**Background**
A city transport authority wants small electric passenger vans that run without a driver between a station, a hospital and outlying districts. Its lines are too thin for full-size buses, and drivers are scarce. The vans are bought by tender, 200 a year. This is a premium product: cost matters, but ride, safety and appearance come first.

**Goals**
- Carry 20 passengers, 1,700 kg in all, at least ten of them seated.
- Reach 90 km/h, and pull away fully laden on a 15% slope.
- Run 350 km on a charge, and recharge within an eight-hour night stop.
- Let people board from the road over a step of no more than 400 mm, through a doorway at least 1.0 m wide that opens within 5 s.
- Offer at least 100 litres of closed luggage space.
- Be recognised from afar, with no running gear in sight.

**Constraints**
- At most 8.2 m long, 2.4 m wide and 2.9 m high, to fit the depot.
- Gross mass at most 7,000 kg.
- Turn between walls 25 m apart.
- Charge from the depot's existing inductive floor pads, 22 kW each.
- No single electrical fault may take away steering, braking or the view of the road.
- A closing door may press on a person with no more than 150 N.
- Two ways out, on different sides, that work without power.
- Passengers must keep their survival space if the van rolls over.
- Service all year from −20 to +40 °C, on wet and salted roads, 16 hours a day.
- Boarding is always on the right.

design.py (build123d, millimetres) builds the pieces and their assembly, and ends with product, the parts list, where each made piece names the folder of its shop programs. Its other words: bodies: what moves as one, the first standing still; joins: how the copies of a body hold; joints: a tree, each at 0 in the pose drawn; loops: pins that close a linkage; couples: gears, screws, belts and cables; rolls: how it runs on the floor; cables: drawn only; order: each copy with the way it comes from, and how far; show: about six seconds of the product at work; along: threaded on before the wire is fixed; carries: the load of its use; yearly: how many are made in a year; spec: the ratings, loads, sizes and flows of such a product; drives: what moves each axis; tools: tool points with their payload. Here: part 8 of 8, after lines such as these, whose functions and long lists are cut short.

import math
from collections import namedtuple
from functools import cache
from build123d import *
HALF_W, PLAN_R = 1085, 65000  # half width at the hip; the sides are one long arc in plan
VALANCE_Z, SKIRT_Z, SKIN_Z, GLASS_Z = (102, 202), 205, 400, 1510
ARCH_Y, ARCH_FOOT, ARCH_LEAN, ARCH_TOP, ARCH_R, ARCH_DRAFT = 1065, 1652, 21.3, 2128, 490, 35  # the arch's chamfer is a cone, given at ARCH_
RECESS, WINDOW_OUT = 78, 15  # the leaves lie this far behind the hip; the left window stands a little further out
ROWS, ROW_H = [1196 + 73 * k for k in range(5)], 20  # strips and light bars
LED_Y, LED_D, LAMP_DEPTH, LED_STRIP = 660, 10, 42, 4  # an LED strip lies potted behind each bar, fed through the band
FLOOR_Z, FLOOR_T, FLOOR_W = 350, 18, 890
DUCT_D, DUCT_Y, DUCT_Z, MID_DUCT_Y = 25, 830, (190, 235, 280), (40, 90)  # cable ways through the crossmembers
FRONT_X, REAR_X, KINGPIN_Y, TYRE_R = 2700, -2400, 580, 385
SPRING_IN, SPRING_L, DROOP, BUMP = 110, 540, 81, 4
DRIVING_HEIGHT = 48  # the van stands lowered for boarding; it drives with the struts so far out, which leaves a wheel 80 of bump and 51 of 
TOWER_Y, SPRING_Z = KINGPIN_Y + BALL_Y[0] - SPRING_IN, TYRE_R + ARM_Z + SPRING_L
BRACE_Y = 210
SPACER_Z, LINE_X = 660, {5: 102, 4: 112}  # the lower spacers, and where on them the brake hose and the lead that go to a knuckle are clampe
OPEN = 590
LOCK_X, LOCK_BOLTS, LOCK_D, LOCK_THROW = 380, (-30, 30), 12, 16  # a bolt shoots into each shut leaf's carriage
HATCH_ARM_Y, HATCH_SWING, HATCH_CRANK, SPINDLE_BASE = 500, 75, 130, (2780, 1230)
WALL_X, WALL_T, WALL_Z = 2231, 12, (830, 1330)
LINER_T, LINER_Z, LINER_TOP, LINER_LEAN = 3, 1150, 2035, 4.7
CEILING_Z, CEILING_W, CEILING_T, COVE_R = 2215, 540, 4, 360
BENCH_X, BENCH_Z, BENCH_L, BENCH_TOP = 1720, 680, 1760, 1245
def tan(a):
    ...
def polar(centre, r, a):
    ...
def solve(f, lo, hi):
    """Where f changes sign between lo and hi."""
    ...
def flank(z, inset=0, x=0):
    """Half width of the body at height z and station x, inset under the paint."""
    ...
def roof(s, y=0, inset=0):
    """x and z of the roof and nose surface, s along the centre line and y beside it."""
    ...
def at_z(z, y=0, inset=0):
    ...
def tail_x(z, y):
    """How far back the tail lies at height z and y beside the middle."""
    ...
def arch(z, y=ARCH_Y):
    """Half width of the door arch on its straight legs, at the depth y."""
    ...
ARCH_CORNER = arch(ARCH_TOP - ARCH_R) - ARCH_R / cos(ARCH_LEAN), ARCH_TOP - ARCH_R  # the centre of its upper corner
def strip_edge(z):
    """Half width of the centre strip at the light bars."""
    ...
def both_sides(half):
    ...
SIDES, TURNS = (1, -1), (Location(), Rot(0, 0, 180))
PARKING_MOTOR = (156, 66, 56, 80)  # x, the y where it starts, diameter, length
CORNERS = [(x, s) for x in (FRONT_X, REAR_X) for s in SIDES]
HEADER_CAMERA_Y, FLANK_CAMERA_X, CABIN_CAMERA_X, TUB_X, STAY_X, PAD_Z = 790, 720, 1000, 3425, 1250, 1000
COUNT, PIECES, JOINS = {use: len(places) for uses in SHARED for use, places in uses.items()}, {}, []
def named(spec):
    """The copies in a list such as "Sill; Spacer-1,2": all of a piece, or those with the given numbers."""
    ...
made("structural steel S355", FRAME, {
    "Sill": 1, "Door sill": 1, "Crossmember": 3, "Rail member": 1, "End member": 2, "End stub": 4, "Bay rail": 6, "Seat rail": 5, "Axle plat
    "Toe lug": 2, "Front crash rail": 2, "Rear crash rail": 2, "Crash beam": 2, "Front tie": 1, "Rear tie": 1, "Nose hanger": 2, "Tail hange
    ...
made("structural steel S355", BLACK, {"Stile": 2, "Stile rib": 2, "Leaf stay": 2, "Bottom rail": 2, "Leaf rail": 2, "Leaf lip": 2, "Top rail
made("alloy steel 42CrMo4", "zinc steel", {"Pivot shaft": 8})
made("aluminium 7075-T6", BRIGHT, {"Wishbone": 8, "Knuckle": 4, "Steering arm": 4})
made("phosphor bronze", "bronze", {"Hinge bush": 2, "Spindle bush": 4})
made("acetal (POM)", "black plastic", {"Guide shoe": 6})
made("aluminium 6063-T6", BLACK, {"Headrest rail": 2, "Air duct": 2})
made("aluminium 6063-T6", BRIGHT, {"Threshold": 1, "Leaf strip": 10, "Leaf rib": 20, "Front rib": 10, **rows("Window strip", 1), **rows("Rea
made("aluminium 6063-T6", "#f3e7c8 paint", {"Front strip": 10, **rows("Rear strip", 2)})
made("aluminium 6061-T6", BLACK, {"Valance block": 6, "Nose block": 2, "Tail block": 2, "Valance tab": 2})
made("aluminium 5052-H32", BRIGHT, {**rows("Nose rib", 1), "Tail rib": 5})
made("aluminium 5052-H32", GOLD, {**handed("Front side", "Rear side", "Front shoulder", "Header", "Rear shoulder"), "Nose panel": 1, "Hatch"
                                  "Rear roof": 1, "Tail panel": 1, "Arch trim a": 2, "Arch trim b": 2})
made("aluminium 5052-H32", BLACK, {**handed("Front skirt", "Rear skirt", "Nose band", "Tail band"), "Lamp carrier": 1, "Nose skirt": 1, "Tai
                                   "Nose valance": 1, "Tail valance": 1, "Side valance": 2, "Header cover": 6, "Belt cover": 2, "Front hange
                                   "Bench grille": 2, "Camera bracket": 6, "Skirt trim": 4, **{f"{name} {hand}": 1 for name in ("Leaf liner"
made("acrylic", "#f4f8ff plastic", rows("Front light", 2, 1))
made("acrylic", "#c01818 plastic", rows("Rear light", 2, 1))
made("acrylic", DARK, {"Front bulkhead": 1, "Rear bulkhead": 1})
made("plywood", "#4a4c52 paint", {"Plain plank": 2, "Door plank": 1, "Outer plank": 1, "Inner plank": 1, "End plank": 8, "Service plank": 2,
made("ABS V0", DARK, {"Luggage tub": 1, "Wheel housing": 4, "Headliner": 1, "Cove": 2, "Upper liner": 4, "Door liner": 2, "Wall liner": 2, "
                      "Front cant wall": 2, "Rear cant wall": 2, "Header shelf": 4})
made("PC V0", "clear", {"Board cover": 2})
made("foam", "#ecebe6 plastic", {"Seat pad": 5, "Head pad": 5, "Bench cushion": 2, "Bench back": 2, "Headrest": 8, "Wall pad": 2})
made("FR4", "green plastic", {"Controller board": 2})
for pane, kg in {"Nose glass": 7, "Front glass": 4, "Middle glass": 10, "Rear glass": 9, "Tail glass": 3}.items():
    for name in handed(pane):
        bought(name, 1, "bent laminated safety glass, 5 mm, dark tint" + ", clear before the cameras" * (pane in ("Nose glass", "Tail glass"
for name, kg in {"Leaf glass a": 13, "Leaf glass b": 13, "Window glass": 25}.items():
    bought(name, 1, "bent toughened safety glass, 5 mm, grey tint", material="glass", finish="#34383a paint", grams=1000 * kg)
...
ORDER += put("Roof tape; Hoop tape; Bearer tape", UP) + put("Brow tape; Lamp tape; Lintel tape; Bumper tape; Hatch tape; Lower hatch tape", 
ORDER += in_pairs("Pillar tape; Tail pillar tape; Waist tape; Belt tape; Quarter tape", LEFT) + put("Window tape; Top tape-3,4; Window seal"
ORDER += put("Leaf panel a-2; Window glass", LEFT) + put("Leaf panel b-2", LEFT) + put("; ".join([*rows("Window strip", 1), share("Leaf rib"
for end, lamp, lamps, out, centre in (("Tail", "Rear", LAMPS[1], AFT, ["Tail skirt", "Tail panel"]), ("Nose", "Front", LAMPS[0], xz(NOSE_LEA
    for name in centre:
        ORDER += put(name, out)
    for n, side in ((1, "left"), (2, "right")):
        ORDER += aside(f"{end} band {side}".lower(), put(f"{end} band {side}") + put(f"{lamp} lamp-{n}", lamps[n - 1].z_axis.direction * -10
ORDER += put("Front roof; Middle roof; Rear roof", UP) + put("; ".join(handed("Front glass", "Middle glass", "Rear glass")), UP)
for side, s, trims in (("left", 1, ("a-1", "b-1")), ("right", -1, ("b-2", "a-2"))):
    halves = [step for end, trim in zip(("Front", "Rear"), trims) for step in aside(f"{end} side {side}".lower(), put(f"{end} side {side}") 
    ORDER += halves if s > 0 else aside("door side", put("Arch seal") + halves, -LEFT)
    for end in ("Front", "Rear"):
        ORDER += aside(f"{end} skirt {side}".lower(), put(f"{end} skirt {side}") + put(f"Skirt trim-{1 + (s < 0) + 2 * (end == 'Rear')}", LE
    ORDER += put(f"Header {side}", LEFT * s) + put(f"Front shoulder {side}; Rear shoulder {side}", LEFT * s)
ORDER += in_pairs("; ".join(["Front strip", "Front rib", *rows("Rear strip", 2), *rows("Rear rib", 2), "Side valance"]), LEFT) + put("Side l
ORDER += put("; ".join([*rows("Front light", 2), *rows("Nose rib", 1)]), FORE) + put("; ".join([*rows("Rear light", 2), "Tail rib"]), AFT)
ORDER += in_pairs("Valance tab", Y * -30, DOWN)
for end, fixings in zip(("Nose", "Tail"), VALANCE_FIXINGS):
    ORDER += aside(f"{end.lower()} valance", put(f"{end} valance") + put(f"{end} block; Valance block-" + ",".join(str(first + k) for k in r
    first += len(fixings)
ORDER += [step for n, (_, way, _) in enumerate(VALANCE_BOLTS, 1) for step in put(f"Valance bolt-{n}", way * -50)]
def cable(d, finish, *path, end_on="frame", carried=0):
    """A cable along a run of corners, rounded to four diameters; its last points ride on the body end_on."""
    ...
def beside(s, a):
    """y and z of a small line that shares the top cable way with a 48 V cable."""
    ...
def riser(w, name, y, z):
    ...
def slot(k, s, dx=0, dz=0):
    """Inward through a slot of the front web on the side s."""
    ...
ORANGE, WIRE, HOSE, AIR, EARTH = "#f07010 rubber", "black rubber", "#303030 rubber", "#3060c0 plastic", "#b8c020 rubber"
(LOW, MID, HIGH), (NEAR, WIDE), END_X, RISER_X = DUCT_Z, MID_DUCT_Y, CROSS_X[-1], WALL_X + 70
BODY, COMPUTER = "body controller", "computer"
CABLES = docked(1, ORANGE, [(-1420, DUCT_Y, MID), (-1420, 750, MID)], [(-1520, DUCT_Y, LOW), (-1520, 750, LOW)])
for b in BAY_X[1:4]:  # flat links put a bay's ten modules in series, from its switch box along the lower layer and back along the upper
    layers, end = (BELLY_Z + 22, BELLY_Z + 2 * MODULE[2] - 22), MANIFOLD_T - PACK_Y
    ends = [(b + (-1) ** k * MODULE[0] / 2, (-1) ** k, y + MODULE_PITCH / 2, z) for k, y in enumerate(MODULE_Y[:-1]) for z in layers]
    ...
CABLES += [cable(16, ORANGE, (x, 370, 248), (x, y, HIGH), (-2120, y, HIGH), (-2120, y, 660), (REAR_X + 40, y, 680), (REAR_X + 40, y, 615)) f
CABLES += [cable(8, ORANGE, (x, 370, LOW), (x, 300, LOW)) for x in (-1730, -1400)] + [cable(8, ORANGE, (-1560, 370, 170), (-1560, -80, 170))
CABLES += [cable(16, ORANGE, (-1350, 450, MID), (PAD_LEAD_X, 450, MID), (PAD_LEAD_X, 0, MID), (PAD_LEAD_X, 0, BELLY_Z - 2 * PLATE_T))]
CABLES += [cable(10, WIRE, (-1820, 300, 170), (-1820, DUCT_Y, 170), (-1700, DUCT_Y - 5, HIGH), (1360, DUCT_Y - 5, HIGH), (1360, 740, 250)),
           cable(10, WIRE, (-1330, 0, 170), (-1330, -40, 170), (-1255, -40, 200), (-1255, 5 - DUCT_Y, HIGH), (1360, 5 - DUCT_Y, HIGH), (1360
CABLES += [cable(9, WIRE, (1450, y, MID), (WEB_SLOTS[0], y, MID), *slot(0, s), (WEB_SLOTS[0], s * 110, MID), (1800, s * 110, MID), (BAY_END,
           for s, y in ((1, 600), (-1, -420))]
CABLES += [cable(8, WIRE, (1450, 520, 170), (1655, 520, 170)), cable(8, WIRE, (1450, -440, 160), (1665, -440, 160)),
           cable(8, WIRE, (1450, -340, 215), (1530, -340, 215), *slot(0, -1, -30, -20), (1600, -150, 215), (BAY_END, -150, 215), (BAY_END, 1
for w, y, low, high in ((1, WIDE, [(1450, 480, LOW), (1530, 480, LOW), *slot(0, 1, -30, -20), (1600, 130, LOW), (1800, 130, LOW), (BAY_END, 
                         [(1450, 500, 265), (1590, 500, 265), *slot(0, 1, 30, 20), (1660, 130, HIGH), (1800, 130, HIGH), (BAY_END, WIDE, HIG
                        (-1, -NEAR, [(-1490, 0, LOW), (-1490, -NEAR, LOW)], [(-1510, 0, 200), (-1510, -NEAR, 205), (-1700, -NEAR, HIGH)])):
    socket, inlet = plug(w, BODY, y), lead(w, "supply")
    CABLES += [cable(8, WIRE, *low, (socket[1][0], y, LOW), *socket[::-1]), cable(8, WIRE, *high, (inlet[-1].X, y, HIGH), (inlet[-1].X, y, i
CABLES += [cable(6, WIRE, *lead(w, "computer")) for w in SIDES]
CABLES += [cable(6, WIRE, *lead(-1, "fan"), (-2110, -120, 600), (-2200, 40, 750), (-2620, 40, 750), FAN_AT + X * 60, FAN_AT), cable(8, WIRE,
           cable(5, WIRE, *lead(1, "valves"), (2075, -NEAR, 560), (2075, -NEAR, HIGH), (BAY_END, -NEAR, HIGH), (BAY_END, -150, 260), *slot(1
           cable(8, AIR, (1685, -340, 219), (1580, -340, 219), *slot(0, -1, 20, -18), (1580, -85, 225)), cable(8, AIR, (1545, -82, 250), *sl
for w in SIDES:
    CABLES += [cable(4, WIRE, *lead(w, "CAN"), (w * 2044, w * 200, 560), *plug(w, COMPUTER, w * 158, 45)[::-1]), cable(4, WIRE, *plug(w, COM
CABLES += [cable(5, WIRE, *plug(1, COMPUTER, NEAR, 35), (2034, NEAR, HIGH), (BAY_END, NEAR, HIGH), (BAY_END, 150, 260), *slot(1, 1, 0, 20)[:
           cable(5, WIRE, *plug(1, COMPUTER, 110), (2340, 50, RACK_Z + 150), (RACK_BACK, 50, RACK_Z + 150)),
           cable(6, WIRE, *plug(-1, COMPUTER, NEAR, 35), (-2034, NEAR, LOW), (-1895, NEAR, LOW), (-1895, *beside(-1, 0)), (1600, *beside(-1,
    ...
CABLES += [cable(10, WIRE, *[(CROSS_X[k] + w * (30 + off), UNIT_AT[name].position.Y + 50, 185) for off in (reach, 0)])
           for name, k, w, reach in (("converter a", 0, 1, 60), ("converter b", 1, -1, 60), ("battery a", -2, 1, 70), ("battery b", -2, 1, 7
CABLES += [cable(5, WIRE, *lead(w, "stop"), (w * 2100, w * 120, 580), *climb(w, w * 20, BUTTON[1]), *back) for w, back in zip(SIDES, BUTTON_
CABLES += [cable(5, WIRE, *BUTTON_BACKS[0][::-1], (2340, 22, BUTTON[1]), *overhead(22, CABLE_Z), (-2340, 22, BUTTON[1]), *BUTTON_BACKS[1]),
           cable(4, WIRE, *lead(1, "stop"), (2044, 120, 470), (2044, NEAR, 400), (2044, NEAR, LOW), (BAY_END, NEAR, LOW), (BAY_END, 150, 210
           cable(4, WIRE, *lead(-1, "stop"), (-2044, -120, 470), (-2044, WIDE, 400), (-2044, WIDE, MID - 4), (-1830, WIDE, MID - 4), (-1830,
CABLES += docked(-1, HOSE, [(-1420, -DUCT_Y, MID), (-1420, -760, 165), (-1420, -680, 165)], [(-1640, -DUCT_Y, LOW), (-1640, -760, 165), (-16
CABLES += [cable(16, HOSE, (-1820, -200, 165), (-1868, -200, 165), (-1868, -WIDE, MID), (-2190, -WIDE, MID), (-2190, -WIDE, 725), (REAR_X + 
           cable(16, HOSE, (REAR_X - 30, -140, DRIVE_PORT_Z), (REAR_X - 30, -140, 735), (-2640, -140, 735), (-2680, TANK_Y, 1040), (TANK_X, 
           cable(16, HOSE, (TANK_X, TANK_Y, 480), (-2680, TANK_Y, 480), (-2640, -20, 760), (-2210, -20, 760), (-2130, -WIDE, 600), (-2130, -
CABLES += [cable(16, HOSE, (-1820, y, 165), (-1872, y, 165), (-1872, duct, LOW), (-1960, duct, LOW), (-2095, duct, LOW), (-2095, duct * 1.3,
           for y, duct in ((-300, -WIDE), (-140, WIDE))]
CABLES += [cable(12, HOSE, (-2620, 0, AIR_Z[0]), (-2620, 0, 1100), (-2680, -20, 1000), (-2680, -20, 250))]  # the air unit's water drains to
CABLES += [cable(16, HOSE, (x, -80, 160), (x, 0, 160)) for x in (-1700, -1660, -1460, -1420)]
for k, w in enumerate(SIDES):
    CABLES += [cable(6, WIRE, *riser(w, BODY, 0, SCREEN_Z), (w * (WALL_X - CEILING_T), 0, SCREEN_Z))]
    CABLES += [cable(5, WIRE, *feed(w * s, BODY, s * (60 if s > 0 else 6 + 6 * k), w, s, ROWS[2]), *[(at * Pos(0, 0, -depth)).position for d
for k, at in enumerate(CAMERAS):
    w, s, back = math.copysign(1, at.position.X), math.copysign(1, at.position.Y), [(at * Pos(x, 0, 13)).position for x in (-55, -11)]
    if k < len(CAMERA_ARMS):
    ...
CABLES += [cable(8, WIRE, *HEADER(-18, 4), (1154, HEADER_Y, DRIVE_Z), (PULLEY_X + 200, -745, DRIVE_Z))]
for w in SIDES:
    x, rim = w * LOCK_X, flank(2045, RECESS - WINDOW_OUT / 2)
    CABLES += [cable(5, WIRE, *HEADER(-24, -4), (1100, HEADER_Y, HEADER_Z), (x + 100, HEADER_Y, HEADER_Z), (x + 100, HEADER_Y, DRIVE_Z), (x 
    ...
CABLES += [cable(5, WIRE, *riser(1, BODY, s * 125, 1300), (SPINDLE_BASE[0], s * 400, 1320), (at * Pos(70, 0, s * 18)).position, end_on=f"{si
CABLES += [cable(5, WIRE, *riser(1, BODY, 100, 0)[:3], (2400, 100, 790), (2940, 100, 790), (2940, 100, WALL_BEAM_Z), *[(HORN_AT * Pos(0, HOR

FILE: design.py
# Air, brake fluid, the parking brakes' leads and the height and wheel speed signals reach each corner through its axle plate's window.
# What goes on to a knuckle stands in a free bow, which pays out at full droop and lock; the cushioned band clamp that holds it on the spacer is not drawn
for name, (x, s) in zip(CORNER_NAMES, CORNERS):
    w = 1 if x > 0 else -1
    at = lambda dx, y, z: (x + dx, s * y, z)
    rise = lambda y, z, top: [(w * (END_X - 60), s * y, z), (w * 2150, s * y, z), (w * 2190, s * 120, top), at(-w * 110, 120, top)]
    held = SPACER_Z + 30 + 5
    slack = lambda way, d: [at(way * LINE_X[d], y, z) for y, z in ((BRACE_Y - 40, held), (BRACE_Y + 50, held), (310, 795), (400, 795), (430, 720), (430, 620))]
    air = [(1805, -680, 170), (1845, -680, LOW), *slot(1, -1, 38, -8)] if w > 0 else [(1760, -780, 170), (1760, -810, 170), (1700, *beside(-1, 52 * s)), (-1880, *beside(-1, 52 * s))]
    oil = [(1825, 560, 170), (1850, 560, MID), *slot(1, 1, 36, 10)] if w > 0 else [(1655, 640, 180), (1610, 640, 180), (1560, DUCT_Y, MID + 8), (1300, *beside(1, 45 * s)), (-1890, *beside(1, 45 * s))]
    CABLES += [cable(6, AIR, *air, *rise(NEAR, MID, 730), at(0, 150, 900), at(0, TOWER_Y - 100, 900), end_on=f"{name} bellows", carried=1),
               cable(4, WIRE, *riser(w, COMPUTER, s * 150, 0)[:3], at(-w * 110, 150, 760), at(0, 170, 860), at(0, TOWER_Y - 100, 860), end_on=f"{name} bellows", carried=1),
               cable(5, HOSE, *oil, *rise(NEAR, MID + 7, 715), *slack(1, 5), at(115, 540, 420), at(115, KINGPIN_Y + 52, 410), end_on=f"{name} knuckle", carried=2),
               cable(4, WIRE, *riser(w, COMPUTER, s * 140, 0)[:3], at(-w * 110, 140, 745), *slack(-1, 4), at(-115, 540, 420), at(-115, KINGPIN_Y + 85, 400), at(-63, KINGPIN_Y + 85, 400), end_on=f"{name} knuckle", carried=3)]
    if w < 0:
        motor = KINGPIN_Y + PARKING_MOTOR[1] - PARKING_MOTOR[3]
        CABLES += [cable(4, WIRE, (1655, 610, 180), (1590, 610, 180), (1540, DUCT_Y, MID + 8), (1300, *beside(1, 90 * s)), (-1900, *beside(1, 90 * s)), *rise(NEAR, MID - 7, 700), *slack(1, 4),
                         at(PARKING_MOTOR[0], motor - 60, TYRE_R + 30), at(PARKING_MOTOR[0], motor, TYRE_R + 10), end_on=f"{name} knuckle", carried=2)]
# The LED strips behind the light bars
for row, z in enumerate(ROWS):
    front, rear = lambda y: (roof(at_z(z + 5, y), y)[0] + LED_STRIP / 2 + 1, y, z + 5), lambda y: (tail_x(z - ROW_H / 2, y) - LED_STRIP / 2, y, z)
    for s in SIDES:
        for at, colour, (inner, outer) in ((front, "#f4f8ff plastic", (strip_edge(z) if row else 2, 930)), (rear, "#c01818 plastic", (strip_edge(z) + 45 if row else 45, 890))):
            CABLES += [cable(3, colour, *[at(s * (inner + (outer - inner) * k / 16)) for k in range(17)])]
# Light lines: blue along the ceiling and down both coves, amber at the foot of benches and wall, under the benches' edge and along the wall pad, white round the doorway's arch
cove = [polar((WALL_X - CEILING_T - COVE_R, CEILING_Z - CEILING_T - COVE_R), COVE_R - 5, a) for a in range(0, 91, 15)]
CABLES += [cable(8, "#2f8cff plastic", *[(x, s * 380, z) for x, z in both_sides([(cove[0][0], 1420), *cove])]) for s in SIDES]
CABLES += [cable(8, "#ffb020 plastic", *[(x, y, FLOOR_Z + 10) for x, y in both_sides([(BENCH_X - 10, -860), (BENCH_X - 10, FLOOR_W - 10)])])]
CABLES += [cable(6, "#ffb020 plastic", *[(w * (BENCH_X - 12), s * 860, BENCH_Z - 6) for s in SIDES]) for w in SIDES]
CABLES += [cable(6, "#ffb020 plastic", *[(w * 1200, FLOOR_W - LINER_T - 4, z) for w in SIDES]) for z in (PAD_Z - 50, LINER_Z - 5)]


def arch_line(x, z, a):
    """A point of the arch's outline, whose outward normal has the slope a, carried in along the chamfer to just outside the leaves."""
    at = lambda y: polar((x, z), (y - ARCH_Y) * tan(ARCH_DRAFT) - 5, a)
    y = solve(lambda y: flank(at(y)[1], RECESS - 26) - y, 860, HALF_W)
    return at(y)[0], -y, at(y)[1]


ARCH_LINE = [arch_line(arch(z), z, ARCH_LEAN) for z in range(SKIN_Z + 40, 1800, 220)] + [arch_line(*polar(ARCH_CORNER, ARCH_R, a), a) for a in range(27, 91, 9)]
CABLES += [cable(6, "#fff6e0 plastic", *ARCH_LINE, *[(-x, y, z) for x, y, z in ARCH_LINE[::-1]])]

KNEEL, LEVEL, RAISED = ({f"{name} ride height": stroke for name in CORNER_NAMES} for stroke in (1 - BUMP, 0, DRIVING_HEIGHT))
LOCKED, FREE = ({f"{name} leaf lock": throw for name in ("front", "rear")} for throw in (LOCK_THROW, 0))
DRIVELINE = ("rear left output", "rear right output", "rear left wheel")
product = {
    "name": "Driverless electric passenger van",
    "yearly": 200,
    "pieces": PIECES,
    "bodies": BODIES,

    "joins": JOINS,
    "joints": JOINTS,
    "loops": LOOPS,
    "couples": COUPLES,
    "drives": DRIVES,
    "rolls": {"along": [1, 0, 0], "wheels": [[f"{name} wheel", f"Tyre-{k + 1}"] for k, name in enumerate(CORNER_NAMES)], "driven_by": "rear left wheel"},
    # 400 V rail: 30 modules in series (384 V, 159 kWh). Each tray has its own contactor, fuse and cell monitor, so its plug and the cables between the docks are dead when the van is off.
    #   Through the junction box's 400 A fuse and contactors, orange 50 mm2 cables reach the drive unit's inverter (260 A, 520 A for ten seconds);
    #   branch fuses guard both converters (13 A each), the heat pump (18 A) and the charging pad (57 A, on 2 x 10 mm2). The rail floats; drive unit and junction box have earth straps.
    # 48 V rails a and b: a converter (105 A) and a backup battery each, along opposite sills, every outlet fused. Either rail alone steers, brakes, computes, sees and lights the road.
    #   Each rail is one 25 mm2 core, and returns through the frame by 25 mm2 straps at its converter and its battery.
    #   Rail a: left steering motor (37 A), front brake circuit's pump (17 A), front controller board (6 A), front body controller (12 A).
    #   Rail b: right steering motor (37 A), rear brake circuit's pump (17 A), compressor (13 A), rear controller board (13 A), rear body controller (13 A).
    #   These units hold their own drivers; the brake unit works the two parking brakes (4 A each), one from each rail. Small units take feed and return in one cable.
    # Controller boards: each feeds its computer alone (4.2 A on a 7.5 A fuse); the front one switches the valve block (1 A), the rear one the radiator's fans (8 A).
    #   The two boards are alike: the front one's fan plug and the rear one's valve plug are spare.
    # Computers: feed and read six cameras each (12 V over coax): one ahead, one corner, one tail and three header cameras; and the wheel speed and height sensors.
    #   Each has its own CAN line to rack and brake unit, which stops the van when both lines fall silent; a trunk along the left sill reaches compressor, trays, junction box and drive unit.
    # Body controllers: light lines, screens, and one head and one tail lamp each. The rear one also the cabin's blower (9 A); the front one the door motor with its encoder and brake (2.5 A),
    #   locks, curtains, safety edges, hatch spindles (1.3 A each) and the horn (1 A).
    # Stop loop: each board sends one channel through both buttons to its own relay. The relays' contacts lie in series in the trunk, in the feed of all contactors and at the
    #   brake unit's stop input: open, the drive is cut and the brakes go on, on a ramp to 0.15 g that standing people keep their feet at.
    #   The doors stay locked until the van stands; without power either release handle draws both bolts, and each red knob its own.
    # Coolant, in loops that don't mix, each with its expansion vessel. Warm: the heat pump's condenser, drive unit, radiator and back, with a branch to the converters; 14 kW warms it 15 K over the air.
    #   Chilled, or warmed in winter: the three trays in series on one pump, the air unit's coil on another.
    # Air: fresh from the tail's upper slots, mixed with the cabin's, along the ceiling ducts, and out past both computers through the benches' grilles and the firewalls' vents.
    "cables": CABLES,
    "carries": [{"on": named("Seat pad"), "newtons": 5000}, {"on": named("Bench cushion"), "newtons": 8000}, {"on": named("Luggage tub"), "newtons": 1000},
                {"on": named("Plain plank; Door plank"), "newtons": 5500}],  # thirteen seated, seven standing
    "tools": [{"on": "Plain plank-2", "at": [0, 0, FLOOR_Z], "payload_kg": 1700}],
    "order": ORDER,
    "show": [{"move": {**KNEEL, "hatch": HATCH_SWING}, "seconds": 0.9}, {"move": {**LEVEL, "hatch": 0, "front leaf": -OPEN}, "seconds": 1.3}, {"move": {**LOCKED, **RAISED}, "seconds": 0.6},
             *[{"move": {"steering": rack, **dict.fromkeys(DRIVELINE, turn)}, "seconds": 0.7, "steady": True} for rack, turn in ((80, 120), (-80, 280), (0, 400))],
             {"move": {**FREE, **LEVEL}, "seconds": 0.5}, {"move": {"front leaf": 0}, "seconds": 0.9}],
    "spec": {"grams": 4200000, "size": [7330, 2150, 2430], "volts": 400},
}
